**Processor tray for an air-cooled 8U accelerator server**

**Who and why**
- Data centres that run AI servers need the host computer as a drawer. A technician must be able to exchange it from the cold aisle in minutes.

**Volume and maker**
- 2,000 a year.
- The maker is a sheet-metal and server assembly shop. Moulds, casting dies and press dies are only for shapes that can't be cut, bent or bought, or for pieces needed over 10,000 times a year.

**Must hold**
- Two 4,677-land processor sockets, 350 W each, and 32 DDR5 slots.
- Eight 2.5 inch U.2 drives, 69.85 x 15 mm, exchanged from the front while running.
- Front ports: two USB, one VGA, two RJ45.
- A label that can be read with the tray installed.

**Fits into the chassis**
- Opening 447 x 88.9 mm.
- Midplane contacts meet 650 mm behind the tray's front face and take 1,000 N to mate. Two 5 mm guide pins must enter first. Supply is 12 V.
- Ball slides: each side has two rows of 3 mm balls, 21.4 mm apart, centred 36.5 mm above the tray's underside. Ball lines are 438.5 mm apart across the tray. Each slide has a stop block.
- A slot low on each side to pull against. Its edges are 432 mm apart and 12 mm behind the tray's front face.

**Targets**
- Exchange without tools, at most 100 N per hand, with help over the last 5 mm.
- The tray must not fall out when pulled.
- At most 50 mm in front of the front face when shut.
- 1,650 W at 30 °C inlet. Air leaves at most 20 K warmer, also with one fan stopped.
- Drive release under 15 N.
- Vents in the front's electrical shielding at most 6 mm across.
- Under 18 kg without processors, coolers and memory.

The designer's answer:

**What the width and height leave**

Three loads shape the tray: 1,000 N to mate the rear contacts, 1,650 W of heat, and its own weight on two slides. The ball lines put the walls close to 430 mm apart. With the rails the tray is 443 mm wide, which leaves 2 mm a side.

The processors can stand in line or side by side. In line, the second breathes air that the first group has warmed by (350 + 160 W)/(1,200 x 0.076) = 5.6 K, and the memory alone takes 284 mm of length. Side by side, with eight slots on each side of each socket at 7.62 mm, the row is 405 mm wide and fits the 428 mm between the walls. I take that.

The eight drives go in two stacks of four in the front corners, at a pitch of 17 mm. Standing them on edge is the alternative. A carrier is 75.5 mm wide, so with its cage, the floor and 9 mm below for a closing mechanism it comes to 87.5 mm of the 88.9 mm opening. That leaves too little for sag and slide play. Lying flat, the stacks end at 80 mm and the whole tray at 82 mm. The cage floors are 10 mm up, and the space under them is used below.

**Pulling against 1,000 N**

Nobody pushes 1,000 N by hand. A central jackscrew would do it, but 8 mm at a pitch of 0.7 mm is 11 turns, and it would stand in the air path. Two levers share the load and keep the tray square.

Each lever turns on an upright post in a front corner, and its arm runs under the drive cage. A 3 mm steel claw stands out through a notch in the wall and pushes against the chassis slot. Opened by 40°, the claw lies inside the wall's outer face and the tray is free. On closing it draws the tray in by about 8 mm. The claw works 17 to 21 mm from the pivot, the hand 156 mm from it, so 500 N a side needs about 70 N before friction.

If someone pushes with the full 100 N, the tooth sees about 780 N near its tip. Bending at its root is 780 x 5.5/(3 x 5²/6) = 340 MPa. C45 hardened to 36 HRC has about 1,100 MPa, so the claw is a separate laser-cut piece. The lever itself is a thick arm that climbs from under the cage to a finger loop 33 mm up, with a lug for a screw above it. That is no shape for cut or bent sheet, so it is die cast in A380.

The open levers are also what the technician pulls on. 100 N on one loop then puts about 730 N on the leg that ends the swing. That leg is a 7.1 mm standoff like the pivot, and it bears on the cage floor at 730 x 0.76/(7.1 x 1) = 78 MPa.

Shut, each lever is held by a captive thumb screw. The perforated panel can't carry that, so an 8 mm steel brace stands behind its top edge. The M4 screw enters it by 4.2 mm, six turns. The pull is 500 x 19/126.5 = 75 N.

At the rear, the mating force acts about 18 mm above its support. That would roll the motherboard's edge on a 1 mm floor. A 4 mm steel bar, 54 mm wide, takes the twist out to the sides. It turns about 0.6° at mid-length, ignoring help from board and floor. The guide sockets reach 10 mm past the contacts, so the pins enter first.

**Rails that hold and let go**

Each inner rail has a race folded into both flanges. A brake can't make that section, so it is roll formed at a slide maker's. It hangs on four keyhole studs and one screw. Two sprung pawls close on the chassis block when the tray is out, one against pulling and one against pushing. A finger tab moves a strip by 1.4 mm either way and tips one pawl clear.

**Air through the drawer**

I size for a rise of 18 K: 1,650/(1,200 x 18) = 76 l/s. Three 80 mm fans would fit between the cages. They would fill the height, leave no way for the port cable below, and lose a third of the middle flow if one stops. I choose 60 mm counter-rotating fans: four, 76 mm long, between the cages, and two, 56 mm long, behind them. A longer side fan would stand on the fan headers. Rated free flow with one main fan stopped is 3 x 40 + 2 x 35 = 190 l/s. The resistance of the tray will take much of that.

The fan holders reach to 0.2 mm above the floor, and foam closes the gaps beside the side fans, so little air returns to the intakes below or beside the fans. Above them the tray has no cover, and the gap to the chassis roof, up to 8.9 mm, is not sealed. The front mesh has 3 mm hexagons with 1 mm webs, 56% open.

**Drives by one finger**

A carrier's handle has a toe and a heel that straddle the cage wall's front edge. Opening it levers the drive 4.3 mm out, and the contact tongue sits 4 mm deep in its socket. The catch spring reaches about 10 N at full press. With arms of 4.8 and 7.8 mm the finger feels 6 N. Frames, handles and catches are moulded in PC-ABS, since 16,000 of each are needed a year. Behind each plastic front a 0.15 mm spring-steel shield with 5 mm holes closes the bay electrically, but for slits about 3 mm wide at its sides.

**Sheet, and what is bought**

The pan is 1 mm galvanised steel, about 3 kg. At 1.5 mm it would gain 1.5 kg, so I keep 1 mm and press six ribs into the floor against sag. Pan, cages, lids, front panel and bridge are punched and bent. Holes stay clear of the bends, and the inside radius is 1 mm. Fan holders are laser cut. The silver switch sinks are sawn from an extrusion, and the low copper sinks are skived for their 0.5 mm fins. Fans, sockets, slots, connectors, chips, screws and clinched standoffs are bought. The T-handle grips, release tabs and strip guides, at most 8,000 of each a year, don't justify moulds: the tabs and guides can be milled, the grips must be bought or redrawn. Two power connectors rated at 150 A take 1,650/12 = 138 A between them.

The label is a pull-out polycarbonate tag beside the mesh.

**Order of assembly**

Standoffs and studs are pressed in first, then insulators and bumpers are stuck down. The stiffener goes in, then the motherboard with 25 screws, then the port board and the front panel with its brace. Each cage is built up with lid, posts, backplane and lever, and slides in from the front. Retimer cards, side fans and rails follow, then the fan wall, top strip and rear bridge. The carriers go in last.

**Check against the brief**

- Size: met, 443 x 82 mm in 447 x 88.9 mm.
- Slides, slots and contacts: met as drawn. The races seat balls 21.4 mm apart on lines 438.5 mm apart, the claws reach 4 mm outward past the slot edges, and the contacts end at 650 mm. The pawls leave 10 mm for the stop block, whose length the buyer must tell.
- Sockets, slots, bays and ports: met, with 2, 32, 8 and 5 drawn. Coolers for 350 W a socket still have to be chosen and worked out. Exchanging a drive while the server runs is to be tested.
- Label: met, 44 mm of the tag shows when it is pulled out.
- Guide pins first: met, by 10 mm.
- Exchange without tools: met by design, with two thumb screws, two levers and two tabs. The minutes it takes are to be timed.
- Hand force: about 70 N calculated against 100 N. To be tested with friction.
- Help over the last 5 mm: met, about 8 mm.
- Not falling out: pawls on both sides. To be tested with a hard pull.
- In front of the face: met, 40 mm at the lever loops.
- Air: to be tested, above all with a fan stopped and with the open gap above the tray. The fans have no flaps, so a stopped one lets air back. Before release the holders need a foam strip up to the chassis roof, and each fan a flap; neither is drawn yet. If every bay takes 25 W instead of 15 W, the need rises to about 80 l/s.
- Drive release: 6 N calculated at the catch against 15 N. To be tested with friction, and at the handle too, which unplugs the drive.
- Vents: met, 5 mm at most, in the shields. Shielding as a whole is to be tested. The tag's slot is 28.6 mm long, and the painted lever arms leave thin slits under the cages. These slits and those beside the shields must be closed with spring fingers on bare metal, and the plastic tag needs a closed metal pocket behind its slot; none of this is drawn yet.
- Mass: estimated at 12.7 kg, to be weighed.

Other trade-offs stay. No spring returns the levers. The T-handles inside lift the motherboard, not the tray, and may tempt someone. A tray lifted by them could tear loose and drop, so before the design is released their two grips must come off the finished tray, to go back on only to lift the board; that costs the service technician a hex key. The fast signal lanes still have to be laid out. The model doesn't have these changes yet: it still shows both grips on the finished tray and lacks the lanes.

design.py (build123d, millimetres) builds the pieces and their assembly, and ends with product, the parts list, where each made piece names the folder of its shop programs. Its other words: bodies: what moves as one, the first standing still; joins: how the copies of a body hold; joints: a tree, each at 0 in the pose drawn; stops: copies that meet at the end of a range; followers: pushed along until they touch; springs: their two ends; cables: drawn only; order: each copy with the way it comes from, and how far; show: about six seconds of the product at work; part_of: the larger machine; yearly: how many are made in a year; spec: the ratings, loads, sizes and flows of such a product; tools: tool points with their payload. Part 1 of 3:

FILE: design.py
"""Processor tray of an air-cooled 8U accelerator server."""
import itertools
import math

from build123d import *


# Pan
T = 1  # sheet, and the inside radius of its bends
WIDTH, DEPTH, HEIGHT = 430, 650, 80
SIDE, SIDES = WIDTH / 2, (-1, 1)
RELIEF = 1.5
WALL_TABS = [(-1, 0, 16, 8), (1, 0, 16, 8), (-1, 165, 183, 20)]  # side, from y, to y, reach
CLAW_NOTCH, WALL_HOLE = 28, (172, 75)
OVER = HEIGHT + 1.5 * T  # middle of a sheet that hooks over the walls
BRIDGE_Y, BRIDGE_LIP, BRIDGE_WINDOW = 582, (-174, 200), (196.5, 637.5)
BRIDGE_SCREWS, BRIDGE_SCREW_Z = (605, 624, 643), 72
COLLAR = 1.1  # height of a tapped collar
CLINCH_HOLE = 4.2  # for M3 standoffs and nuts
RIBS, RIB_W, RIB_R, RIB_H = [(140, 226), *[(y, 386) for y in (212, 275, 440, 499, 565)]], 10, 3, 3  # y, length; against sag

# Drive cages
CAGE_X, CAGE_W, CAGE_L, CAGE_FLOOR = 168, 78, 133, 10
CAGE_MID = (CAGE_FLOOR + HEIGHT) / 2
BAY_PITCH = (HEIGHT - CAGE_FLOOR - 2 * T) / 4
BAY_Z = [CAGE_MID + (k - 1.5) * BAY_PITCH for k in range(4)]
GUIDE_SPANS, GUIDE_H = [(2, 8), (17, 110)], 3  # one at the mouth, one behind the standoffs
GUIDE_Z = [z + BAY_PITCH / 2 for z in BAY_Z[:-1]]
LID_HOLES = [(27.5, 14.5), (46, 5), (119, 5)]  # y, diameter
LID_RIVETS, LID_RIVET_Z = (28, 84), 74
POST_W, POST_L, POST_THREAD = 7, 20, 6
POST_SCREWS, WALL_SCREWS = [(12, 29), (12, 63)], [(90, 20), (90, 54)]  # y, z
THUMB_X, THUMB_Z = 31, 73.5  # the backplane's screws
BACKPLANE_Y, BACKPLANE_T, BACKPLANE_FEET = CAGE_L + T, 2, (-18, 18)
VENT_X, VENT_W, VENT_TOP, VENT_HEIGHTS = 24, 19, 0.25, (5.5, 8.5, 8.5)  # the backplane's windows, from the lowest bay up

# Carriers, about the middle of a bay's mouth
DRIVE_W, DRIVE_L, DRIVE_H = 69.85, 100.45, 15  # 2.5 inch drive, SFF-8201
DRIVE_END = 125.5
DRIVE_HOLES, DRIVE_HOLE_Z = (DRIVE_END - 90.6, DRIVE_END - 14), DRIVE_H / 2 - 3
U2_X, U2_Z, U2_W = -4.8, DRIVE_H / 2 - 3.5, 33.4  # the U.2 tongue, SFF-8223; the drive lies label down
CARRIER_X, CARRIER_Z, CARRIER_L = 37.75, 7.8, 131.5  # half width, half height, length
RAIL_IN, BEZEL_Y, WEB_Y, NOSE = 35.1, 7, 22, (10, 1.6)
HANDLE_PIN, CATCH_PIN = (-33.5, -1), (23.7, 4.5)
HANDLE_SWING, CATCH_SWING = 45, 18
HEEL, TOE, HEEL_ROOM = (-8.6, 3.2), (-7.5, 0), BEZEL_Y + 2  # their tips, from the handle's pin
LUG_R, HANDLE_GAP, CATCH_GAP = 2.4, 5.5, 2.4
STOP_W, STOP_Y, OVERTRAVEL = 3.5, BEZEL_Y - 3, 0.4  # the handle's stops, open and shut
CATCH_SPRING_X, CATCH_BACK, CATCH_SEAT = 28.5, 4.7, 12
COIL_R, COIL_Z, WIRE = 1.5, 2.3, 0.5  # the handle's spring
COIL_ENDS, COIL_RISE = (-77, 123), 2.8
PIPE_X, PIPE_Z, PIPE_D, PIPE_L = 36.75, (1, -4.6), 1.5, CARRIER_L + 2
SHIELD_T, SHIELD_R, SHIELD_TO = 0.15, 0.9, 40
FINGERS, FINGER_PITCH, FINGER_LINE = 8, 8, [(15.5, BAY_PITCH / 2), (13, 7)]  # y and z of crest and tip, as they sit

# Front panel
PANEL_X = CAGE_X - CAGE_W / 2 - POST_W
PANEL_TOP = HEIGHT - T
MESH_HOLE, MESH_PITCH = 3, (3.5, 4)
PLATE_X, PLATE_Z, PLATE_SCREW = 28.5, 46, (25, 70)
STRIP_L, STRIP_SCREW_Y = 16, 10.5
PANEL_FOOT, PANEL_FOOT_W, PANEL_FOOT_L = (109, 9), 16, 15
BRACE_T, BRACE_TOP, BRACE_LEG, BRACE_REBATE = 8, 78.5, 61.5, 1.2  # the bar behind the panel's top edge
BRACE_SCREWS = [(5.7, 65), (5.7, 75)]  # y, z
TAG_X, TAG_Z, TAG_H, TAG_OUT = 116, 46, 28, 35
USB_X, VGA_X, JACK_X, BUTTON_X, LAMP_X, BUTTON_Z = (-76.5, -60), -32, 71, (38.5, 49.5), (21, 29), 11
VGA_SCREWS, PORT_GAP = (-12.5, 12.5), 0.3  # 4-40 jack screws, 25 apart; the gap round the other sockets' shells

# Levers
PIVOT, PIVOT_D, LEVER_SWING = (199, 9), 7.1, 40
LEVER_Z, CLAW_T = T + 0.2, 3
ARM_TOP = CAGE_FLOOR - 0.4
CLAW_Z, CLAW_BACK, CLAW_STOP = ARM_TOP - CLAW_T, 17, (211.5, 20)
CLAW_SCREWS, CLAW_SINK = [(171, 5), (186, 7)], 6.72
LOOP_Z, LOOP_TOP = 33.5, 40
KNOB_X, KNOB_Z, LUG_FRONT, FERRULE_D = 72.5, 55, -5.5, 6
KNOB_REACH, LEVER_BACK = 5.2, -0.5  # the thumb screw's tip, and the lever's back
LEVER_UNDERSIDE = [(0, LOOP_Z), (77.5, LOOP_Z), (100, 7), (100.5, LEVER_Z), (230, LEVER_Z)]

# Fans
FAN, FAN_HOLES, FAN_BORE, FAN_FLANGE = 60, 50, 57, 4  # 60 mm fan, holes on a square of 50
FAN_Z, FAN_PITCH = 49.5, 61
FAN_X, FAN_Y, FAN_L = [(k - 1.5) * FAN_PITCH for k in range(4)], 102, 76
SIDE_FAN_X, SIDE_FAN_Y, SIDE_FAN_L = 160, 182, 56
FAN_ROOM, SIDE_FAN_ROOM = FAN_L + 0.6, SIDE_FAN_L + 0.6  # the rubber pins take up the play
FAN_WALL_X, SIDE_HALF = 123.5, 34.5  # half widths of the holders
SKIRT, SKIRT_TO = T + 0.2, 202  # their fronts and sides shut the way back under the fans
FOAM_T, FOAM_SQUEEZE, BLOCK_Y = 6, 0.8, 194
HOLDER_LOW, HOLDER_RIVET_Z = 18, (28, 71)
FOOT_X, REAR_FOOT_X, FOOT_L = (-80, 80), (-35, 35), 13
ARCH = (13, 22, 5)  # the way of the port board's cable through the fan wall
HANGER_Y, HANGER_SCREW = (190, 224), (207, 73.5)

# Rails, in the plane of a wall: along the tray, across the rail, outward
RAIL_Z, RAIL_FROM, RAIL_TO, RAIL_H, RAIL_OUT = 36.5, 51, 648, 20, 6.5
RACE_BENDS, RACE_FLAT, RAIL_NOSE = (130, -80), 0.4, (6, 3)  # a race for 3 mm balls in each flange, and the rear end's lead-in
RAIL_STUDS, KEYHOLE, KEYHOLE_D, RAIL_SCREW = (77, 212, 382, 555), 6, (4.2, 7.4), 405
RAIL_HOLES, RAIL_WINDOWS, RAIL_WINDOW = (64, 230, 602), (246, 366), (7, 4.5)
KEEPER_RIVETS, KEEPER_T = (174, 184), 0.5
TAB_AT, TAB_PEG, RELEASE, FINGER_PLAY = 108, 9.5, 1.4, 0.3
STRIP_LOW, STRIP_HIGH = -7.8, -5.3
GUIDES_AT, GUIDE_PEG = (317, 432), 10
LOCK_AT, PAWL_FROM_LOCK, PAWL_V, PAWL_T = 488, 30, 1.5, 2
PAWL_LUG, PAWL_SWING = 2, 13.5
LOCK_COIL_V, LOCK_COIL_R, LOCK_COIL_RISE, LOCK_WIRE, LOCK_LEG, LOCK_LEG_ANGLE = -1.45, 2.7, 0.9, 0.8, 17, 12  # the pawls' spring
PEG_D, PEG_L, PEG_HOLE, PEG_HEAD = 2, 1.53, 2.2, 3.2  # plastic pegs, staked flush into countersinks

# Motherboard
BOARD_Z, BOARD_T, BOARD_X, BOARD_FROM, BOARD_TO = 6, 2.4, 211, 232, 640
BOARD_TOP, FILM_T = BOARD_Z + BOARD_T, 0.25
HANDLES_Y, GRIP_LOW, GRIP_RIM, HANDLE_POST, HANDLE_HEX = (247, 466), 48, 73, 45, 7
STANDOFF_D, BOARD_HOLE = 5.4, 3.7
FLOOR_POSTS = [(s * x, y) for s in SIDES for x, y in ((200, 258), (102, 252), (79, 466), (200, 466))] + [(0, y + 15) for y in HANDLES_Y]
BUMPERS, BUMPER_D = [(x, y) for x in (-196, -153, -50, 0, 50, 153, 196) for y in (318, 384)], 11  # under the memory slots
DIMM_PITCH, DIMM_Y, DIMM_L, DIMM_KEY = 7.62, 351, 142, 2.55  # DDR5: the key lies between contacts 75 and 76
SOCKETS, SOCKET_STUDS, FRAME = [(s * 101.6, 355) for s in SIDES], (56, 107), (76, 122)
DIMMS = [(x + s * (44.45 + k * DIMM_PITCH), k % 2) for x, _ in SOCKETS for s in SIDES for k in range(8)]  # x, blue
SWITCHES, CHIPSET = [(x, 557.5) for x in (-82, 0, 75, 155)], (-113.5, 499)
MODULE_W, MODULE_FROM = 16.5, 614
LOW_MODULES = [-112, -95, -78, 87, 104, 121, 138]
TALL_MODULES = [-129, -46, -29, -12, 20, 37, 54]
POWER_X, GUIDE_X, CONTROL_X, GUIDE_TO = (-163, 172), (-62, 70.5), 4, DEPTH + 10
BAR_Y, BAR_T, BAR_ROWS, WELL_FLOOR = (594, 648), 4, (606, 633), 2  # the stiffener under the rear connectors
BAR_POSTS = [(x, y) for x in (-200, -143.5, 152.5, 200) for y in BAR_ROWS] + [(x, BAR_ROWS[0]) for x in (-103, -30, 37, 112)]
WELL_POSTS = [(x, BAR_ROWS[1]) for x in (*GUIDE_X, CONTROL_X)]  # their screws hold these three parts too
BAR_SCREWS = [(s * x, y) for s in SIDES for x, y in ((206, 599), (206, 643), (90, 620))]
BOARD_SCREWS = FLOOR_POSTS + BAR_POSTS + WELL_POSTS
DRIVE_LINKS, CARD_LINKS, LOOP_LINKS = [(-42, 548), (-176, 562), (-166, 490), (122, 452)], [(-136, 454), (100, 512)], [(-78, 508), (33, 507)]
DRIVE_FEEDS, PORT_LINK = [(-152, 450), (57, 497)], (-118, 552)
PLUG_W, PLUG_H, DATA_PLUG_L, POWER_PLUG_L, PORT_PLUG_L = 9, 13, 24, 13, 22  # no plug fits a receptacle of another kind
FAN_HEADERS, FAN_PLUG, FAN_PLUG_PITCH = [(x, 247) for x in (-130, -80, -30, 30, 80, 130)], (15.7, 7.4, 17), 3

# Chips and their sinks
CHIP_H, PAD_T, SINK_BASE, PIN_SPRING = 3, 1, 3, 6
SINK_Z = CHIP_H + PAD_T
SWITCH_CHIP, SMALL_CHIP = 37.5, 23
SWITCH_SINK = dict(w=42, l=61, fins_l=45, h=40, fin=1.6, count=8, pin=(15, 26.5))
CHIPSET_SINK = dict(w=53, l=54, fins_l=41, h=11, fin=0.5, count=36, pin=(16, 24))
CARD_SINK = dict(w=30.4, l=56, fins_l=41, h=17, fin=0.5, count=14, pin=(10, 24.3))

# Port board, and the retimer cards in the plane of a wall
PORT_Z, PORT_T, PORT_X, PORT_TO = 3, 1.6, 98, 86
PORT_TOP = PORT_Z + PORT_T
PORT_SCREWS = [(-92, 10), (92, 10), (0, 10), (-92, 78), (92, 78)]
NETWORK_CHIP, PORT_PLUG = (52, 55), (0, 42)
USB_LEGS, VGA_LEGS, JACK_LEGS = (2.3, 6.57, 8.3), (3.2, VGA_SCREWS[1], 10), (3.2, 11.5, 8.5)  # hole, x to each side, y
CARD_Z, CARD_FROM, CARD_TO, CARD_H, CARD_T, CARD_LIFT = 54, 482, 640, 48, 1.6, 7
CARD_SCREWS = [(y, s * 20.3) for y in (491, 614) for s in SIDES]
RETIMER, CARD_PLUG, CARD_CONNECTOR = (566, 6), (516, 6), (40, 34, 15)
PLATE_FROM, PLATE_TO, PLATE_H = 446, 640, 50
PLATE_FLUSH, PLATE_RAISED = [(506, 3), (632, 3)], [(506, 17), (570, 17)]
GUARD_X, GUARD_Y, GUARD_RIVETS, CLIP_RIVETS = -203.7, (299, 403), [(311, 36), (391, 36)], [(299, 56), (385, 56)]  # guard and clips leave the outer modules room to rise
TRUNK_X, TRUNK_Z, TRUNK_D, TIES_Y = 208.8, 66, 9, (287, 424)

UP, DOWN, FRONT, BACK = (0, 0, 1), (0, 0, -1), (0, -1, 0), (0, 1, 0)
CUT = Mode.SUBTRACT
STANDING = (Align.CENTER, Align.CENTER, Align.MIN)


def seat(x, y, z, way):
    """A place on a face, with its z axis pointing out of the face."""
    return Location(Plane((x, y, z), z_dir=way))


def on_wall(side, z):
    """The outer face of a wall: x along the tray, z outward."""
    return Location(Plane((side * SIDE, 0, z), BACK, (side, 0, 0)))


def turned(point, about, angle):
    swung = Vector(*about) + (Vector(*point) - Vector(*about)).rotate(Axis.Z, angle)
    return swung.X, swung.Y


def corners(w, l):
    return [(sx * w / 2, sy * l / 2) for sy in SIDES for sx in SIDES]


def rivet_seats(x, half, y):
    return [seat(x + s * (half + T), y - 7, z, (s, 0, 0)) for s in SIDES for z in HOLDER_RIVET_Z]


FLIP = Rot(180, 0, 0)
STOP_POST = turned((CLAW_STOP[0], CLAW_STOP[1] + PIVOT_D / 2), PIVOT, LEVER_SWING)  # a leg as thick as the pivot
CAGE_LEGS = [(CAGE_X, 46), (CAGE_X, 119)]
CAGES = [Pos(s * CAGE_X, 0, 0) for s in SIDES]
BAYS = [cage * Pos(0, 0, z) for cage in CAGES for z in BAY_Z]
BACKPLANES = [cage * Location(Plane((0, BACKPLANE_Y + BACKPLANE_T, CAGE_MID), (1, 0, 0), FRONT)) for cage in CAGES]
RAILS = [on_wall(s, RAIL_Z) for s in SIDES]
CARDS = [on_wall(s, CARD_Z) * Pos(0, 0, -CARD_LIFT) * FLIP for s in SIDES]
CARD_PLATES = [Location(Plane((s * (SIDE - 1.5 * T) - T / 2, 0, CARD_Z), BACK, (1, 0, 0))) for s in SIDES]
FANS = [Location(Plane((x, FAN_Y, FAN_Z), (1, 0, 0), BACK)) for x in FAN_X]
SIDE_FANS = [Location(Plane((s * SIDE_FAN_X, SIDE_FAN_Y, FAN_Z), (1, 0, 0), BACK)) for s in SIDES]

WALL_SEATS = [seat(s * SIDE, y, z, (s, 0, 0)) for s in SIDES for y, z in POST_SCREWS + WALL_SCREWS]
LEG_SEATS = [seat(s * x, y, 0, DOWN) for s in SIDES for x, y in CAGE_LEGS]
PIVOT_SEATS, STOP_SEATS = ([seat(s * x, y, 0, DOWN) for s in SIDES] for x, y in (PIVOT, STOP_POST))
RETURN_SEATS = [seat(s * (PANEL_X - T), y, z, (-s, 0, 0)) for s in SIDES for y, z in POST_SCREWS]
BRACE_SEATS = [seat(s * PANEL_X, y, z, (s, 0, 0)) for s in SIDES for y, z in BRACE_SCREWS]
STRIP_SEATS = [seat(s * (PANEL_X + POST_W / 2), STRIP_SCREW_Y, HEIGHT, UP) for s in SIDES]
PLATE_SEATS = [seat(s * PLATE_SCREW[0], -T, PLATE_SCREW[1], FRONT) for s in SIDES]
FOOT_SEATS = [seat(x, y - FOOT_L / 2 - 2, 0, DOWN) for x, y in [(x, FAN_Y) for x in FOOT_X] + [(s * SIDE_FAN_X, SIDE_FAN_Y) for s in SIDES]]
FOOT_SEATS += [seat(x, FAN_Y + FAN_ROOM + FOOT_L / 2 + 2, 0, DOWN) for x in REAR_FOOT_X] + [seat(s * PANEL_FOOT[0], PANEL_FOOT[1], 0, DOWN) for s in SIDES]
BAR_SEATS = [seat(*at, 0, DOWN) for at in BAR_SCREWS]
JACK_SEATS = [seat(VGA_X + u, 0, BUTTON_Z, FRONT) for u in VGA_SCREWS]
HANGER_SEATS = [seat(s * (SIDE + T), *HANGER_SCREW, (s, 0, 0)) for s in SIDES]
BRIDGE_FLUSH = [seat(s * (SIDE + T), BRIDGE_SCREWS[1], BRIDGE_SCREW_Z, (s, 0, 0)) for s in SIDES]
BRIDGE_RAISED = [seat(s * (SIDE + T), y, BRIDGE_SCREW_Z, (s, 0, 0)) for s in SIDES for y in BRIDGE_SCREWS[::2]]
CARD_FLUSH, CARD_RAISED = ([seat(s * SIDE, y, CARD_Z + z, (s, 0, 0)) for s in SIDES for y, z in row] for row in (PLATE_FLUSH, PLATE_RAISED))
RAIL_SEATS = [rail * Pos(RAIL_SCREW, 0, T) for rail in RAILS]
STUD_SEATS = [rail * Pos(u, 0) for rail in RAILS for u in RAIL_STUDS]
GUARD_SEATS, CLIP_SEATS = ([seat(s * SIDE, *at, (s, 0, 0)) for at in row] for s, row in zip(SIDES, (GUARD_RIVETS, CLIP_RIVETS)))
LID_SEATS = [seat(s * (CAGE_W / 2 - T), y, LID_RIVET_Z, (-s, 0, 0)) for s in SIDES for y in LID_RIVETS]
THUMB_SEATS = [seat(s * THUMB_X, BACKPLANE_Y, THUMB_Z, BACK) for s in SIDES]
DRIVE_SEATS = [seat(s * (CARRIER_X - 0.1), y, DRIVE_HOLE_Z, (s, 0, 0)) for s in SIDES for y in DRIVE_HOLES]
KNOB_SEATS = [seat(s * KNOB_X, 0, KNOB_Z, FRONT) for s in SIDES]
CLAW_SEATS = [seat(s * x, y, LEVER_Z, DOWN) for s in SIDES for x, y in CLAW_SCREWS]
POST_SEATS, POST_TOP = [seat(POST_W / 2, y, z, (1, 0, 0)) for y, z in POST_SCREWS], Pos(0, STRIP_SCREW_Y, PANEL_TOP)
TAG_SEAT = seat(PANEL_X, POST_SCREWS[0][0], TAG_Z, (-1, 0, 0))
PAWLS = [Pos(LOCK_AT - PAWL_FROM_LOCK, PAWL_V, T), Pos(LOCK_AT + PAWL_FROM_LOCK, PAWL_V, T + PAWL_T) * Rot(0, 180, 0)]
LOCK_COIL = Pos(LOCK_AT, LOCK_COIL_V, T + 0.5)
SOCKET_LEVELS = [z - CAGE_MID + U2_Z for z in BAY_Z]
BACKPLANE_PLUGS = [Pos(0, v - BAY_PITCH / 2) * FLIP * Rot(0, 0, 90) for v in SOCKET_LEVELS[:0:-1]]
COOLED = ([(Pos(*at, BOARD_TOP), SWITCH_SINK) for at in SWITCHES] + [(Pos(*CHIPSET, BOARD_TOP), CHIPSET_SINK), (Pos(*NETWORK_CHIP, PORT_TOP), CARD_SINK)]
          + [(card * Pos(*RETIMER, CARD_T) * Rot(0, 0, 90), CARD_SINK) for card in CARDS])


def sink_pins(sink):
    return [Pos(s * sink["pin"][0], -s * sink["pin"][1]) for s in SIDES]


def cage_standoffs(side):
    """Places on the inner faces of a cage's walls; the outer wall has two more."""
    return [seat(s * (CAGE_W / 2 - T), y, z, (s, 0, 0)) for s in SIDES for y, z in POST_SCREWS + WALL_SCREWS * (s == side)]


# Features that many pieces share

def block(xs, ys, zs, mode=Mode.ADD):
    with Locations(tuple(sum(span) / 2 for span in (xs, ys, zs))):
        Box(*(abs(b - a) for a, b in (xs, ys, zs)), mode=mode)


def holes(seats, d, depth=2 * T):
    with Locations(*seats):
        Hole(d / 2, depth)


def countersinks(seats, thread=3, depth=T):
    """For flush chassis screws and rivets."""
    with Locations(*seats):
        CounterSinkHole(thread / 2 + 0.2, thread / 2 + 0.9, depth, 90)


def collars(seats):
    """Drawn toward the far side of the sheet, and tapped M3."""
    with Locations(*[at * Pos(0, 0, -T - COLLAR) for at in seats]):
        Cylinder((3 + T) / 2, COLLAR, align=STANDING)
    holes(seats, 3, T + COLLAR)


def behind(seats, depth=T):
    return [at * Pos(0, 0, -depth) for at in seats]


def folded(plane, line, start, end, t=T, r=T):
    """Sheet along a middle line in a plane of the frame, from start to end along the third axis."""
    way = sum(plane.z_dir)
    with BuildPart() as sheet:
        with BuildSketch(plane.offset(way * start)):
            with BuildLine():
                FilletPolyline(*line, radius=r + t / 2)
            trace(line_width=t)
        extrude(amount=end - start, dir=way * plane.z_dir)
    return sheet.part


def drafted(outline, half, draft=1):
    """An outline moulded to both sides of z = 0."""
    with BuildPart() as part:
        with BuildSketch():
            add(outline)
        extrude(amount=half, both=True, taper=draft)
    return part.part


def outline(*points):
    """A plane face through points, whichever way they run."""
    face = Face(Wire.make_polygon(points))
    return face if face.normal_at().Z > 0 else -face


def patch(xs, ys, z):
    return Pos(0, 0, z) * outline((xs[0], ys[0]), (xs[1], ys[0]), (xs[1], ys[1]), (xs[0], ys[1]))


def turned_part(*profile):
    """A body of revolution about z, from (radius, z) points."""
    with BuildPart() as part:
        with BuildSketch(Plane.XZ):
            add(outline(*profile))
        revolve(axis=Axis.Z)
    return part.part

# Pan and front

def make_pan():
    wall = SIDE - T / 2
    with BuildPart() as pan:
        add(folded(Plane.XZ, [(-wall, HEIGHT), (-wall, T / 2), (wall, T / 2), (wall, HEIGHT)], 0, DEPTH))
        for s, start, end, reach in WALL_TABS:
            block((s * SIDE, s * (SIDE - T)), (start - RELIEF, end + RELIEF), (HEIGHT - 2 * T, HEIGHT), CUT)
            add(folded(Plane.XZ, [(s * wall, HEIGHT - 3 * T), (s * wall, HEIGHT + T / 2), (s * (SIDE - reach), HEIGHT + T / 2)], start, end))
        for s in SIDES:
            block((s * SIDE, s * (SIDE - 3 * T)), (0, CLAW_NOTCH), (0, CAGE_FLOOR), CUT)
        countersinks(WALL_SEATS + LEG_SEATS + FOOT_SEATS + BAR_SEATS + CARD_FLUSH + GUARD_SEATS + CLIP_SEATS)
        countersinks(PIVOT_SEATS + STOP_SEATS, 4)
        collars(behind(HANGER_SEATS + BRIDGE_FLUSH + BRIDGE_RAISED + RAIL_SEATS))
        holes([*CARD_RAISED, seat(SIDE, *WALL_HOLE, (1, 0, 0))], 3.4)
        holes(STUD_SEATS, 3.5)
        holes([seat(-SIDE, y, TRUNK_Z, (-1, 0, 0)) for y in TIES_Y], CLINCH_HOLE)
        holes([Pos(at) for at in PORT_SCREWS], CLINCH_HOLE)
        holes([Pos(at) for at in FLOOR_POSTS], STANDOFF_D)
        for z, mode in ((T, Mode.ADD), (0, CUT)):
            with BuildSketch(Plane.XY.offset(z)):
                for y, length in RIBS:
                    with Locations((0, y)):
                        RectangleRounded(length + 2 * RIB_H, RIB_W + 2 * RIB_H, RIB_R + RIB_H)
            extrude(amount=RIB_H, taper=45, mode=mode)
    return pan.part


def make_bridge():
    x = SIDE + T / 2  # outside the walls, which are not joggled
    with BuildPart() as bridge:
        add(folded(Plane.XZ, [(-x, 67), (-x, OVER), (x, OVER), (x, 67)], BRIDGE_Y + 2 * T, DEPTH))
        add(folded(Plane.YZ, [(BRIDGE_Y + T / 2, 71), (BRIDGE_Y + T / 2, OVER), (BRIDGE_Y + 4 * T, OVER)], *BRIDGE_LIP))
        add(folded(Plane.YZ, [(DEPTH - 2 * T, OVER), (DEPTH + 1.5 * T, OVER), (DEPTH + 1.5 * T, 71)], -186, 186))  # rear lip
        with Locations(*[(s * BRIDGE_WINDOW[0], BRIDGE_WINDOW[1], OVER) for s in SIDES]):
            Box(13, 12, T, mode=CUT)
        countersinks(BRIDGE_FLUSH)
        holes(BRIDGE_RAISED, 3.4)
    return bridge.part


def mesh_holes():
    """Middles of the hexagonal vents, but for the blank fields round plate, thumb screws, ports and tag."""
    def blank(x, z):
        return (abs(x) > 83 and z > 68 or abs(x) < PLATE_X + 3 and z > PLATE_Z - 2 or math.hypot(abs(x) - KNOB_X, z - KNOB_Z) < 8
                or 12 < abs(x) < 100 and z < 23 or abs(x) > 100 and z < 11 or x > TAG_X - 5 and abs(z - TAG_Z) < TAG_H / 2 + 4)
    grid = [(i * MESH_PITCH[0], 5.5 + (j + i % 2 / 2) * MESH_PITCH[1]) for i in range(-33, 34) for j in range(18)]
    return [at for at in grid if not blank(*at)]


def make_front_panel():
    x, flat = PANEL_X - T / 2, PANEL_X - 2 * T
    hexagon = RegularPolygon(MESH_HOLE / 2, 6, major_radius=False)
    cutouts = [*[Pos(at) * hexagon for at in mesh_holes()],
               *[Pos(u, PORT_TOP + 3.5) * Rectangle(15, 7 + 2 * PORT_GAP) for u in USB_X],
               Pos(VGA_X, BUTTON_Z) * Rectangle(18.6, 9.6),
               *[Pos(VGA_X + u, BUTTON_Z) * Circle(1.7) for u in VGA_SCREWS],
               Pos(JACK_X, PORT_TOP + 6) * Rectangle(30.5, 12 + 2 * PORT_GAP),
               *[Pos(u, BUTTON_Z) * Circle(2.5) for u in BUTTON_X],
               *[Pos(u, BUTTON_Z) * Circle(1.7) for u in LAMP_X],
               *[Pos(s * KNOB_X, KNOB_Z) * Circle(2.5) for s in SIDES],
               *[Pos(s * PLATE_SCREW[0], PLATE_SCREW[1]) * Circle(1.7) for s in SIDES],
               Pos(0, (PLATE_Z + PANEL_TOP) / 2) * Rectangle(40, 28),  # behind the centre plate
               Pos(TAG_X + 0.6, TAG_Z) * Rectangle(1.6, TAG_H + 0.6)]
    notches = [Pos(s * PANEL_FOOT[0], T) * Rectangle(PANEL_FOOT_W + 2 * RELIEF, 6 * T) for s in SIDES]
    web = Face((Pos(0, (T + PANEL_TOP) / 2) * Rectangle(2 * flat, PANEL_TOP - T) - notches).wire(), [c.wire() for c in cutouts])
    with BuildPart() as panel:
        add(folded(Plane.XY, [(-x, POST_L), (-x, T / 2), (x, T / 2), (x, POST_L)], T, PANEL_TOP))
        block((-flat, flat), (0, T), (0, HEIGHT), CUT)
        countersinks(RETURN_SEATS + BRACE_SEATS)
        for u in (s * PANEL_FOOT[0] for s in SIDES):
            add(folded(Plane.YZ, [(T / 2, 4 * T), (T / 2, 1.5 * T), (PANEL_FOOT_L, 1.5 * T)], u - PANEL_FOOT_W / 2, u + PANEL_FOOT_W / 2))
        holes([TAG_SEAT, *behind(FOOT_SEATS[6:])], CLINCH_HOLE)
        extrude(Plane.XZ * web, T, BACK, clean=False)
    return panel.part


BRACE = Location(Plane((0, T + BRACE_T, 0), (1, 0, 0), FRONT))
BRACE_TAPS = {d: [Pos(s * x, z, BRACE_T) for s in SIDES] for d, (x, z) in ((4, (KNOB_X, KNOB_Z)), (3, PLATE_SCREW))}
BRACE_ENDS, BRACE_END_THREAD = [BRACE.inverse() * at for at in behind(BRACE_SEATS)], 5


def make_panel_brace():
    """Takes the levers' push and the thumb screws' pull, which the mesh could not bear."""
    end = PANEL_X - T
    with BuildPart() as brace:
        with BuildSketch():
            with Locations((0, BRACE_TOP)):
                Rectangle(2 * end, BRACE_T, align=(Align.CENTER, Align.MAX))
            for x, low in ((end - 4.5, BRACE_LEG), (KNOB_X, KNOB_Z - 4.5), (PLATE_SCREW[0], PLATE_SCREW[1] - 3.5)):
                with Locations(*[(s * x, BRACE_TOP) for s in SIDES]):
                    Rectangle(9, BRACE_TOP - low, align=(Align.CENTER, Align.MAX))
        extrude(amount=BRACE_T)
        for s in SIDES:  # clears the panel's bends
            block((s * end, s * (end - BRACE_REBATE)), (BRACE_LEG, BRACE_TOP), (BRACE_T - BRACE_REBATE, BRACE_T), CUT)
        for d, taps in BRACE_TAPS.items():
            holes(taps, d, BRACE_T)
        holes(BRACE_ENDS, 3, BRACE_END_THREAD)
        holes(BRACE_ENDS, 2.5, BRACE_END_THREAD + 2)
    return brace.part


def make_centre_plate():
    rows = [(8, 75.3), (7, 71), (8, 66.7), (11, 62.4), (10, 58.1), (11, 53.8), (10, 49.5)]  # vents, height
    with BuildPart() as plate:
        with BuildSketch(Plane.XZ):
            with Locations((0, (PLATE_Z + PANEL_TOP) / 2)):
                RectangleRounded(2 * PLATE_X, PANEL_TOP - PLATE_Z, 2.5)
            for count, z in rows:
                with Locations((0, z)), GridLocations(5, 0, count, 1):
                    Circle(1.75, mode=CUT)
        extrude(amount=T)
        countersinks(PLATE_SEATS)
    return plate.part


def make_top_strip():
    x, rear = PANEL_X + POST_W, STRIP_L - T / 2
    with BuildPart() as strip:
        block((-x, x), (0, STRIP_L - 2 * T), (PANEL_TOP, HEIGHT))
        add(folded(Plane.YZ, [(1, HEIGHT - T / 2), (rear, HEIGHT - T / 2), (rear, HEIGHT - 8)], 2 * T - PANEL_X, PANEL_X - 2 * T))  # stiffening lip
        countersinks(STRIP_SEATS)
    return strip.part


def post_section():
    with BuildSketch() as section:
        Rectangle(POST_W, POST_L, align=(Align.CENTER, Align.MIN))
        chamfer(section.vertices().group_by(Axis.Y)[0], 0.3)
        with Locations((POST_W / 2, 4.5)):
            Rectangle(POST_W, 5, mode=CUT)  # room for the heels of the handles
    return section.sketch


def make_post():
    with BuildPart() as post:
        extrude(Pos(0, 0, CAGE_FLOOR) * post_section(), PANEL_TOP - CAGE_FLOOR)
        holes(POST_SEATS, 4.5, POST_W)
        holes([POST_TOP], 3, POST_THREAD)
        holes([POST_TOP], 2.5, POST_THREAD + 2)
    return post.part


def make_label_tag():
    with BuildPart() as tag:
        with BuildSketch():
            with Locations((25, 0)):
                RectangleRounded(68, TAG_H, 3)
            with Locations((POST_SCREWS[0][0] + TAG_OUT / 2, 0)):
                SlotOverall(TAG_OUT + CLINCH_HOLE, CLINCH_HOLE + 0.2, mode=CUT)
        extrude(amount=T)
    return tag.part


# Levers

def lever_body(side, drilled):
    crank = [(210.5, CLAW_Z), (210.5, ARM_TOP), (112, ARM_TOP), (105, 12.5), (80.5, LOOP_TOP)]
    with BuildPart() as lever:
        with BuildSketch(Plane.XY.offset(LEVER_Z)) as plan:
            add(outline((12, LEVER_BACK), (12, -33), (19, -40), (66, -40), (73, -33), (73, -10), (123, -10), (139, -3.5), (213, -3.5), (219, -0.5), (219, 4),
                        (211, 4), (206, CLAW_BACK - 0.5), (190, CLAW_BACK - 0.5), (165, 10), (133, 8), (123, LEVER_BACK)))
            fillet([v for v in plan.vertices() if v.X < 140], 4)
        extrude(amount=KNOB_Z + 7, taper=1.5)
        with BuildSketch(Plane.XZ):
            add(outline(*LEVER_UNDERSIDE, (230, CLAW_Z), *crank, (KNOB_X + 6.9, LOOP_TOP), (KNOB_X + 6.49, KNOB_Z + 0.2), (KNOB_X - 6.49, KNOB_Z + 0.2),
                        (KNOB_X - 6.9, LOOP_TOP), (0, LOOP_TOP)))
            with Locations((KNOB_X, KNOB_Z)):
                Circle(6.5)
        extrude(amount=50, both=True, mode=Mode.INTERSECT)
        with BuildSketch(Plane.XY.offset(LOOP_Z)):  # finger hole
            with Locations((42.5, -20)):
                RectangleRounded(41, 20, 4)
        extrude(amount=LOOP_TOP - LOOP_Z, taper=-4, mode=CUT)
        extrude(patch((KNOB_X - 15, KNOB_X + 15), (-50, LUG_FRONT), LOOP_TOP), 25, taper=-1.5, mode=CUT)
        fillet([e for e in lever.edges().filter_by_position(Axis.Z, LOOP_TOP - 0.01, LOOP_TOP + 0.01) if e.center().Y < LUG_FRONT - 3 and e.center().X < KNOB_X + 6], 1.5)
        extrude(patch((162, 222), (-0.3, 30), CLAW_Z), 4, taper=-2, mode=CUT)  # seat of the claw
        extrude([patch((104, 117), (-7, -2.8), LEVER_Z), patch((137, 158), (-1, 5.5), LEVER_Z)], 4, taper=4, mode=CUT)  # cored
        if drilled:
            holes([Pos(*PIVOT, CLAW_Z)], PIVOT_D + 0.1, CLAW_Z)
            with Locations(*CLAW_SEATS[2:]):
                CounterSinkHole(1.7, CLAW_SINK / 2, CLAW_Z, 90)
            holes(KNOB_SEATS[1:], FERRULE_D, 10)
    return lever.part if side > 0 else mirror(lever.part, Plane.YZ)


def make_left_lever(drilled=True):
    return lever_body(-1, drilled)


def make_right_lever(drilled=True):
    return lever_body(1, drilled)


def make_claw():
    with BuildPart() as claw:
        with BuildSketch() as plan:
            add(outline((164, 0.3), (208, 0.3), (209, 6), (213.5, 12), (220, 12), (220, CLAW_BACK), (213.5, CLAW_BACK), (213.5, CLAW_STOP[1]), (205, CLAW_STOP[1]),
                        (190, CLAW_BACK), (164, 9.5)))
            fillet(plan.vertices(), 1)
        extrude(amount=CLAW_T)
        holes([Pos(PIVOT)], PIVOT_D + 0.1, CLAW_T)
        holes([Pos(at) for at in CLAW_SCREWS], 3, CLAW_T)
    return claw.part


# Drive cages

def cage_body(side):
    x, inner, floor, top = (CAGE_W - T) / 2, CAGE_W / 2 - T, CAGE_FLOOR + T / 2, HEIGHT - 2 * T
    with BuildPart() as cage:
        add(folded(Plane.XZ, [(-x, top), (-x, floor), (x, floor), (x, top)], 0, CAGE_L))
        block((-30, 30), (CAGE_L, CAGE_L + 7), (CAGE_FLOOR, CAGE_FLOOR + T))
        for u in BACKPLANE_FEET:
            block((u - 5.2, u + 5.2), (BACKPLANE_Y - 0.1, BACKPLANE_Y + BACKPLANE_T + 0.3), (CAGE_FLOOR, CAGE_FLOOR + T), CUT)
        for s, z, span in itertools.product(SIDES, GUIDE_Z, GUIDE_SPANS):  # lanced guides between the carriers
            block((s * inner, s * (inner + T)), span, (z - GUIDE_H, z), CUT)
            block((s * x, s * (x - GUIDE_H)), span, (z - T / 2, z + T / 2))
        for z in BAY_Z:  # windows for the heels of the handles
            block((-inner, -inner - T), (2, 7), (z - 6, z + 2.5), CUT)
        countersinks(LID_SEATS)
        holes(cage_standoffs(side), CLINCH_HOLE)
        holes([Pos(side * (u - CAGE_X), y, CAGE_FLOOR) for u, y in CAGE_LEGS], CLINCH_HOLE)
        holes([Pos(side * (u - CAGE_X), y, CAGE_FLOOR) for u, y in (PIVOT, STOP_POST)], PIVOT_D)
    return cage.part


def make_left_cage():
    return cage_body(-1)


def make_right_cage():
    return cage_body(1)


def make_cage_lid():
    x, z, flat = (CAGE_W + T) / 2, HEIGHT - T / 2, CAGE_W / 2 - T
    with BuildPart() as lid:
        block((-flat, flat), (0, CAGE_L - T), (HEIGHT - T, HEIGHT))
        add(folded(Plane.XZ, [(-x, 69), (-x, z), (x, z), (x, 69)], POST_L + 1, CAGE_L - 6))
        for s in SIDES:
            add(folded(Plane.YZ, [(CAGE_L - 4, z), (CAGE_L + T / 2, z), (CAGE_L + T / 2, 69)], s * THUMB_X - 4.5, s * THUMB_X + 4.5))
        for y, d in LID_HOLES:
            holes([Pos(0, y, HEIGHT)], d)
        holes(LID_SEATS, 3.2, 2 * T)
        collars(THUMB_SEATS)
    return lid.part


# Drive carriers

def hinge_gap(pin, half, back, wider=0):
    """The room between two lugs, which a side core forms."""
    with BuildPart() as gap:
        with BuildSketch(Plane.XZ.offset(-back)):
            with Locations((pin[0] + wider / 2, 0)):
                Rectangle(2 * LUG_R + wider + 0.1, 2 * half)
        extrude(amount=back - pin[1] + LUG_R + 0.1, taper=-0.5)
        if wider:
            block((pin[0] + LUG_R, pin[0] + LUG_R + wider + 1), (STOP_Y, back), (-CARRIER_Z, CARRIER_Z), CUT)
    return gap.part


def carrier_front_cores():
    """What the mould's front slide leaves open."""
    with BuildPart() as cores:
        add([hinge_gap(HANDLE_PIN, HANDLE_GAP, HEEL_ROOM, STOP_W), hinge_gap(CATCH_PIN, CATCH_GAP, BEZEL_Y)])
        with Locations((-5, BEZEL_Y + 1, 0)), GridLocations(7, 0, 5, 1):
            Box(5, 2.4, 12)
        with Locations(seat(CATCH_SPRING_X, CATCH_SEAT, 0, FRONT)):
            Cylinder(1.7, CATCH_SEAT - BEZEL_Y + 0.2, align=STANDING)
        with Locations(*[seat(PIPE_X, 1, z, FRONT) for z in PIPE_Z]):
            Cylinder(PIPE_D / 2 + 0.03, 3.2, align=STANDING)
    return cores.part


def pipe_grooves():
    with BuildPart() as grooves:
        for z in PIPE_Z:
            block((PIPE_X - PIPE_D / 2 - 0.05, CARRIER_X + 2), (1, CARRIER_L), (z - 0.8, z + 0.8))
    return grooves.part


def make_carrier_frame():
    hx, hy = HANDLE_PIN
    with BuildSketch() as plan:
        add(outline((-CARRIER_X, HEEL_ROOM), (hx + LUG_R, HEEL_ROOM), (hx + LUG_R, hy), (hx + LUG_R + STOP_W, STOP_Y), (hx + LUG_R + STOP_W, BEZEL_Y),
                    (14, BEZEL_Y), (14, hy + OVERTRAVEL), (16, hy + OVERTRAVEL), (16, BEZEL_Y), (34.8, BEZEL_Y), (34.8, -2), (38.8, -2), (38.8, 0), (CARRIER_X, 0), (CARRIER_X, CARRIER_L),
                    (RAIL_IN, CARRIER_L), (RAIL_IN, BEZEL_Y + 2), (CATCH_SPRING_X + 3, BEZEL_Y + 2), (CATCH_SPRING_X + 3, CATCH_SEAT + 1.5),
                    (CATCH_SPRING_X - 3, CATCH_SEAT + 1.5), (CATCH_SPRING_X - 3, BEZEL_Y + 2), (hx + LUG_R + STOP_W, BEZEL_Y + 2), (hx + LUG_R + 1, HEEL_ROOM + 2),
                    (-RAIL_IN, HEEL_ROOM + 2), (-RAIL_IN, CARRIER_L), (1.2 - CARRIER_X, CARRIER_L), (-CARRIER_X, CARRIER_L - NOSE[0] / 2)))
        for (x, y), back in ((HANDLE_PIN, HEEL_ROOM), (CATCH_PIN, BEZEL_Y)):
            with Locations((x, y)):
                Circle(LUG_R)
                Rectangle(2 * LUG_R, back - y, align=(Align.CENTER, Align.MIN))
    with BuildPart() as frame:
        add(drafted(plan.sketch, CARRIER_Z, 0.5))
        add(drafted(patch((-RAIL_IN - 0.5, RAIL_IN + 0.5), (BEZEL_Y + 1, WEB_Y), 0), 1))  # web that stiffens the bezel
        with BuildSketch(Plane.YZ):
            add([outline((CARRIER_L - NOSE[0], s * CARRIER_Z), (CARRIER_L, s * CARRIER_Z), (CARRIER_L, s * (CARRIER_Z - NOSE[1]))) for s in SIDES])
        extrude(amount=CARRIER_X + 1, both=True, mode=CUT)
        add(carrier_front_cores(), mode=CUT)
        add(pipe_grooves(), mode=CUT)
        for s in SIDES:  # cored behind the spring's seat
            extrude(patch((CATCH_SPRING_X - 3.2, CATCH_SPRING_X + 3.2), (BEZEL_Y + 2.1, CATCH_SEAT + 2), s * 3), 5, (0, 0, s), taper=-0.3, mode=CUT)
        holes([Pos(HANDLE_PIN), Pos(CATCH_PIN)], 2, CARRIER_Z)
        countersinks(DRIVE_SEATS, depth=3)
    return frame.part


def handle_vents():
    with BuildPart() as vents:
        with BuildSketch(Plane.XZ.offset(-5)):
            with Locations((-3, 0)), GridLocations(7.35, 3.9, 5, 2):
                Rectangle(6, 2.7)
            with Locations((-23.6, 0)), GridLocations(0, 3.9, 1, 2):
                Rectangle(3.2, 2.7)
        extrude(amount=9.8)
    return vents.part

def make_carrier_handle():
    """Toe and heel straddle the front edge of the cage's wall: opening levers the drive 4.3 off its socket, closing draws it home from 5 out."""
    hub, top, bar = 4.25, CARRIER_Z - 0.2, 4.5
    pin = Pos(HANDLE_PIN)
    with BuildSketch() as plan:
        add(outline(HANDLE_PIN, (HANDLE_PIN[0], -4), (17, -4), (17.5, -3.2), (21.5, -3.2), (22.2, -1.5), (24.3, -1.5), (24.3, -1), (23, 0), (17, 0), (16.5, -1),
                    (13, -1), (13, 1), (-8, 4.5), (-21.3, 4.5), (-32, 2.6)))
        add(pin * outline((1.7, 1.7), (-3, 6.4), (HEEL[0], HEEL[1] + 1.3), HEEL, (-hub, HEEL[1]), (-hub, TOE[1]), TOE, (TOE[0], TOE[1] - 1.2),
                          (-2.5, -hub), (4, -hub), (7.5, -3)))  # its first face stops the swing
    with BuildPart() as handle:
        add(drafted(plan.sketch, top))
        with BuildSketch(Plane.XZ):
            add(outline((-43, -top), (-26, -top), (-22, -bar), (25, -bar), (25, bar), (-22, bar), (-26, top), (-43, top)))
        extrude(amount=12, both=True, mode=Mode.INTERSECT)
        with BuildSketch(mode=Mode.PRIVATE) as room:  # for the frame's lugs and the spring
            with Locations(pin):
                Circle(LUG_R + 0.3)
            add(pin * outline((0, 0), (-1.8, -1.8), (-4.1, 0.4), (-10, 0.4), (-10, 8), (9.5, 8), (9.5, 0.8), (2, -1.8)))
        extrude(Pos(0, 0, COIL_Z - 0.5) * room.sketch, top, UP, taper=-1, mode=CUT)
        extrude(Pos(0, 0, 0.2 - HANDLE_GAP) * room.sketch, top, DOWN, taper=-1, mode=CUT)
        add(handle_vents(), mode=CUT)
        holes([pin], 2.2, top)
        holes([pin * Pos(5.2, 1.3)], 2.2, top)  # cored
    return handle.part


def make_carrier_catch():
    cx, cy = CATCH_PIN
    top, lip, arm = CARRIER_Z - 0.2, 4.5, CATCH_GAP - 0.2
    press_stop = turned((cx + 7.5, BEZEL_Y), CATCH_PIN, -CATCH_SWING)
    with BuildSketch() as plan:
        add(outline((24.7, -2), (31, -2), (press_stop[0], CATCH_BACK), (cx + 2, CATCH_BACK), (cx, cy), (cx + 1, 1.5)))
        with Locations(CATCH_PIN):
            Circle(LUG_R - 0.2)
        add(outline((cx, cy + 1.5), (20.8, BEZEL_Y), (19, BEZEL_Y), (19, 5.3), (cx, cy - 1.8)))  # tail: the stop at rest
    with BuildPart() as catch:
        add(drafted(outline((23, -1.6), (23, -2.1), (24.6, -3.9), (28, -4.6), (31.3, -7), (32.5, -7), (31, -1.6)), top))  # lip with its ramp, and thumb pad
        with BuildSketch(Plane.XZ):
            add(outline((22, -lip), (26, -lip), (29, -top), (34, -top), (34, top), (29, top), (26, lip), (22, lip)))
        extrude(amount=12, both=True, mode=Mode.INTERSECT)
        add(drafted(plan.sketch, arm))
        with Locations(seat(CATCH_SPRING_X, CATCH_BACK - 0.2, 0, BACK)):
            Cylinder(1, 1.7, align=STANDING)  # peg for the spring
        holes([Pos(CATCH_PIN)], 2.2, top)
    return catch.part


def spring_legs():
    """Root and tip of the torsion spring's legs about its pin: one on the handle, one on the frame."""
    last = math.radians(COIL_ENDS[1])
    reach = (STOP_Y - HANDLE_PIN[1] - WIRE / 2 - COIL_R * math.sin(last)) / math.cos(last)
    return [(Vector(COIL_R, 0, z).rotate(Axis.Z, at), Vector(COIL_R, run, z).rotate(Axis.Z, at)) for at, run, z in zip(COIL_ENDS, (8.5, reach), (0, COIL_RISE))]


def torsion_spring(r, wire, legs):
    with BuildPart() as spring:
        with Locations((0, 0, -wire / 2)):
            Cylinder(r + wire / 2, legs[1][0].Z + wire, align=STANDING)
            Hole(r - wire / 2)
        for root, tip in legs:
            with Locations(seat(*root, tip - root)):
                Cylinder(wire / 2 - 0.01, (tip - root).length, align=STANDING)
    return spring.part


def make_handle_spring():
    return torsion_spring(COIL_R, WIRE, spring_legs())


def make_carrier_shield():
    """Closes the bay behind the bezel. The drive's front screws clamp its wings, and its fingers press on the next shield or on the cage."""
    x, y, top, half = (DRIVE_W + SHIELD_T) / 2, WEB_Y + SHIELD_T / 2, DRIVE_H / 2, (FINGERS * FINGER_PITCH - 1) / 2
    with BuildPart() as shield:
        add(folded(Plane.XY, [(-x, SHIELD_TO), (-x, y), (x, y), (x, SHIELD_TO)], -top, top, SHIELD_T, SHIELD_R))
        for s in SIDES:
            block((-half - 1, half + 1), (y - 1, y + 1), (s * (top - 1.3), s * top), CUT)
            add(folded(Plane.YZ, [(y, s * (top - 1.3)), (y, s * (top - 0.2)), *[(u, s * z) for u, z in FINGER_LINE]], -half, half, SHIELD_T, SHIELD_R))
        with Locations((0, y - 2, 0)), GridLocations(FINGER_PITCH, 0, FINGERS - 1, 1):
            Box(1, y, BAY_PITCH + 1, align=(Align.CENTER, Align.MAX, Align.CENTER), mode=CUT)
        with Locations(Plane((0, y, 0), (1, 0, 0), FRONT)), GridLocations(6.2, 6.2, 10, 2):
            Hole(2.5, 1)
        holes([seat(s * x, DRIVE_HOLES[0], DRIVE_HOLE_Z, (s, 0, 0)) for s in SIDES], 3.4, 1)
    return shield.part


def tube(outer, inner, length):
    return turned_part((inner / 2, 0), (outer / 2, 0), (outer / 2, length), (inner / 2, length))


CATCH_COIL, PIN_COIL = dict(outer=3, wire=0.45, fitted_length=CATCH_SEAT - CATCH_BACK), dict(outer=4.6, wire=0.5, fitted_length=PIN_SPRING)


def coil_spring(outer, wire, fitted_length):
    return tube(outer, outer - 2 * wire, fitted_length)


def make_catch_spring():
    return coil_spring(**CATCH_COIL)


def make_light_pipe():
    return Cylinder(PIPE_D / 2, PIPE_L, align=STANDING)


# Fan holders

def fan_pins(fans, depth):
    """Four in front of each fan, and two behind it at the top."""
    square = corners(FAN_HOLES, FAN_HOLES)
    return [fan * at for fan in fans for at in [*[Pos(*c, -T) * FLIP for c in square], *[Pos(*c, depth + T) for c in square[:2]]]]


def holder_front(x, half, y, depth, feet):
    """Guard wall with two sides and its feet."""
    side, front, rear = half - T / 2, y - T / 2, y + depth - T
    with BuildPart() as holder:
        add(folded(Plane.XY, [(x - side, rear), (x - side, front), (x + side, front), (x + side, rear)], SKIRT, HEIGHT))
        for u in feet:
            block((u - 15 - RELIEF, u + 15 + RELIEF), (y - T, y), (0, 4 * T), CUT)
            add(folded(Plane.YZ, [(front, 6), (front, 1.5 * T), (y - FOOT_L - 1, 1.5 * T)], u - 15, u + 15))
            holes([Pos(u, y - FOOT_L / 2 - 2, T)], CLINCH_HOLE)
        holes(rivet_seats(x, half, y + depth), 3.2)
    return holder.part


def holder_back(x, half, y, fans):
    side, rear = half + T / 2, y + T / 2
    with BuildPart() as back:
        add(folded(Plane.XY, [(x - side, y - 13), (x - side, rear), (x + side, rear), (x + side, y - 13)], HOLDER_LOW, HEIGHT))
        holes([seat(u, y, FAN_Z, BACK) for u in fans], FAN_BORE - 1)
        holes([seat(u + c[0], y, FAN_Z + c[1], BACK) for u in fans for c in corners(FAN_HOLES, FAN_HOLES)[2:]], 4.3)
        countersinks(rivet_seats(x, half, y))
    return back.part


def make_fan_wall():
    spoke, ring, hub, slot = 1.5, 17.5, 7.5, 12
    with BuildPart() as wall:
        add(holder_front(0, FAN_WALL_X, FAN_Y, FAN_ROOM, FOOT_X))
        with BuildSketch(mode=Mode.PRIVATE) as guard:
            Circle(FAN_BORE / 2 - 0.5)
            Circle(ring + spoke / 2, mode=CUT)
            Circle(ring - spoke / 2)
            for angle in range(0, 180, 45):
                Rectangle(FAN, spoke, rotation=angle, mode=CUT)
            Circle(hub, mode=CUT)
            Circle(hub - spoke)
            with Locations(*corners(FAN_HOLES, FAN_HOLES)):
                Circle(2.15)
        with BuildSketch(Plane.XZ.offset(-FAN_Y)):
            with Locations(*[(x, FAN_Z) for x in FAN_X]):
                add(guard.sketch)
            with Locations(*[(x, FAN_Z + 20) for x in FAN_X[::3]]):  # the outer guards are slotted from above
                SlotCenterToCenter(40, slot + 2 * spoke, 90, mode=CUT)
                SlotCenterToCenter(40, slot, 90)
            with Locations((0, 3 * T)):
                RectangleRounded(*ARCH)
        extrude(amount=T, mode=CUT)
        add(folded(Plane.YZ, [(FAN_Y - T / 2, HEIGHT - 1), (FAN_Y - T / 2, OVER), (FAN_Y - 11, OVER)], -84, 84))
        with Locations((0, FAN_Y, HEIGHT - T)), GridLocations(FAN_PITCH, 0, 3, 1), GridLocations(9, 0, 3, 1):  # notches in the lip's bend
            Box(5, 9, 3 * T, align=STANDING, mode=CUT)
    return wall.part


def make_fan_wall_back():
    y = FAN_Y + FAN_ROOM
    with BuildPart() as back:
        add(holder_back(0, FAN_WALL_X, y, FAN_X))
        for x in FAN_X[1:3]:  # eyes for cable ties
            add(folded(Plane.YZ, [(y + T / 2, HEIGHT - 1), (y + T / 2, OVER), (y + 13, OVER)], x - 7, x + 7))
            block((x - 4, x + 4), (y + 5.5, y + 10.5), (HEIGHT, HEIGHT + 3), CUT)
        for x in REAR_FOOT_X:
            add(folded(Plane.YZ, [(y + T / 2, HOLDER_LOW + 1), (y + T / 2, 1.5 * T), (y + FOOT_L + 1, 1.5 * T)], x - 15, x + 15))
        holes(FOOT_SEATS[4:6], CLINCH_HOLE)
    return back.part


def side_bracket(side):
    x, wall, outside = side * SIDE_FAN_X, side * (SIDE_FAN_X + SIDE_HALF - T / 2), side * (SIDE + T / 2)
    with BuildPart() as bracket:
        add(holder_front(x, SIDE_HALF, SIDE_FAN_Y, SIDE_FAN_ROOM, [x]))
        block((x - SIDE_HALF, x + SIDE_HALF), (SKIRT_TO, SIDE_FAN_Y + SIDE_FAN_ROOM), (0, HOLDER_LOW), CUT)
        add(folded(Plane.XZ, [(wall, HEIGHT - 1), (wall, OVER), (outside, OVER), (outside, 69.5)], *HANGER_Y))
        with BuildSketch(Plane((x, SIDE_FAN_Y, FAN_Z), (1, 0, 0), FRONT)):
            Circle(FAN_BORE / 2 - 0.5)
            with Locations((-15.25, 24.5), (15.25, 24.5)):
                Rectangle(8.5, 7.5)
            with GridLocations(10.25, 0, 3, 1):
                Rectangle(1.5, FAN, mode=CUT)
            with Locations((-20, 20), (20, 20), (-20, 0), (20, 0)):
                Rectangle(20, 1.5, mode=CUT)
            Circle(14.5, mode=CUT)
            Circle(13)
            with Locations(*corners(FAN_HOLES, FAN_HOLES)):
                Circle(2.15)
        extrude(amount=T, mode=CUT)
        countersinks([HANGER_SEATS[side > 0]])
        holes([Pos(side * 204, HANGER_SCREW[0], OVER)], 3)
    return bracket.part


def make_left_fan_bracket():
    return side_bracket(-1)


def make_right_fan_bracket():
    return side_bracket(1)


def make_fan_bracket_back():
    return holder_back(0, SIDE_HALF, SIDE_FAN_Y + SIDE_FAN_ROOM, [0])


def make_air_block():
    """Foam between a side fan's bracket and the wall, notched for the drives' cables."""
    wall = SIDE - T + FOAM_SQUEEZE
    with BuildPart() as foam:
        block((SIDE_FAN_X + SIDE_HALF - FOAM_SQUEEZE, wall), (T, HEIGHT), (0, FOAM_T))
        for z in (CAGE_MID + at.position.Y for at in BACKPLANE_PLUGS):
            block((wall - TRUNK_D, wall), (z - 3.5, z + 3.5), (0, FOAM_T), CUT)
    return foam.part


def make_corner_seal():
    """Foam between the fan wall and a side fan's bracket."""
    return box(10 + 2 * FOAM_SQUEEZE, HEIGHT - T, FOAM_T)


# Rails: the inner members of the chassis's slides, with their locks

def lock_studs():
    return [Pos(LOCK_AT + s * PAWL_FROM_LOCK, PAWL_V) for s in SIDES] + [Pos(LOCK_AT, LOCK_COIL_V)]


def rail_peg_seats():
    return [Pos(u + s * GUIDE_PEG, 0) * FLIP for u in GUIDES_AT for s in SIDES]


def strip_peg_seats():
    return [Pos(TAB_AT + s * TAB_PEG, 0) * FLIP for s in SIDES]


def peg_holes(seats):
    with Locations(*seats):
        CounterSinkHole(PEG_HOLE / 2, PEG_HEAD / 2, T, 90)


def rail_flange():
    """Corners of a flange's middle line: it leans in, then out, and the hollow between is the race."""
    first, second = (1.5 * T * math.tan(math.radians(abs(a) / 2)) for a in RACE_BENDS)
    root, lip = Vector(RAIL_H / 2 - 2 * T + first, T / 2), Vector(1, 0).rotate(Axis.Z, sum(RACE_BENDS))
    waist = root + Vector(first + RACE_FLAT + second, 0).rotate(Axis.Z, RACE_BENDS[0])
    return [root, waist, waist + lip * (RAIL_OUT - waist.Y - lip.X * T / 2) / lip.Y]


def rail_nose(side, reach):
    """What is cut from a corner of the rear end."""
    (long, taper), web = RAIL_NOSE, RAIL_H / 2 - 2 * T - 0.5
    return [(RAIL_TO - long, side * web), (RAIL_TO, side * (web - taper)), (RAIL_TO, side * reach), (RAIL_TO - long, side * reach)]
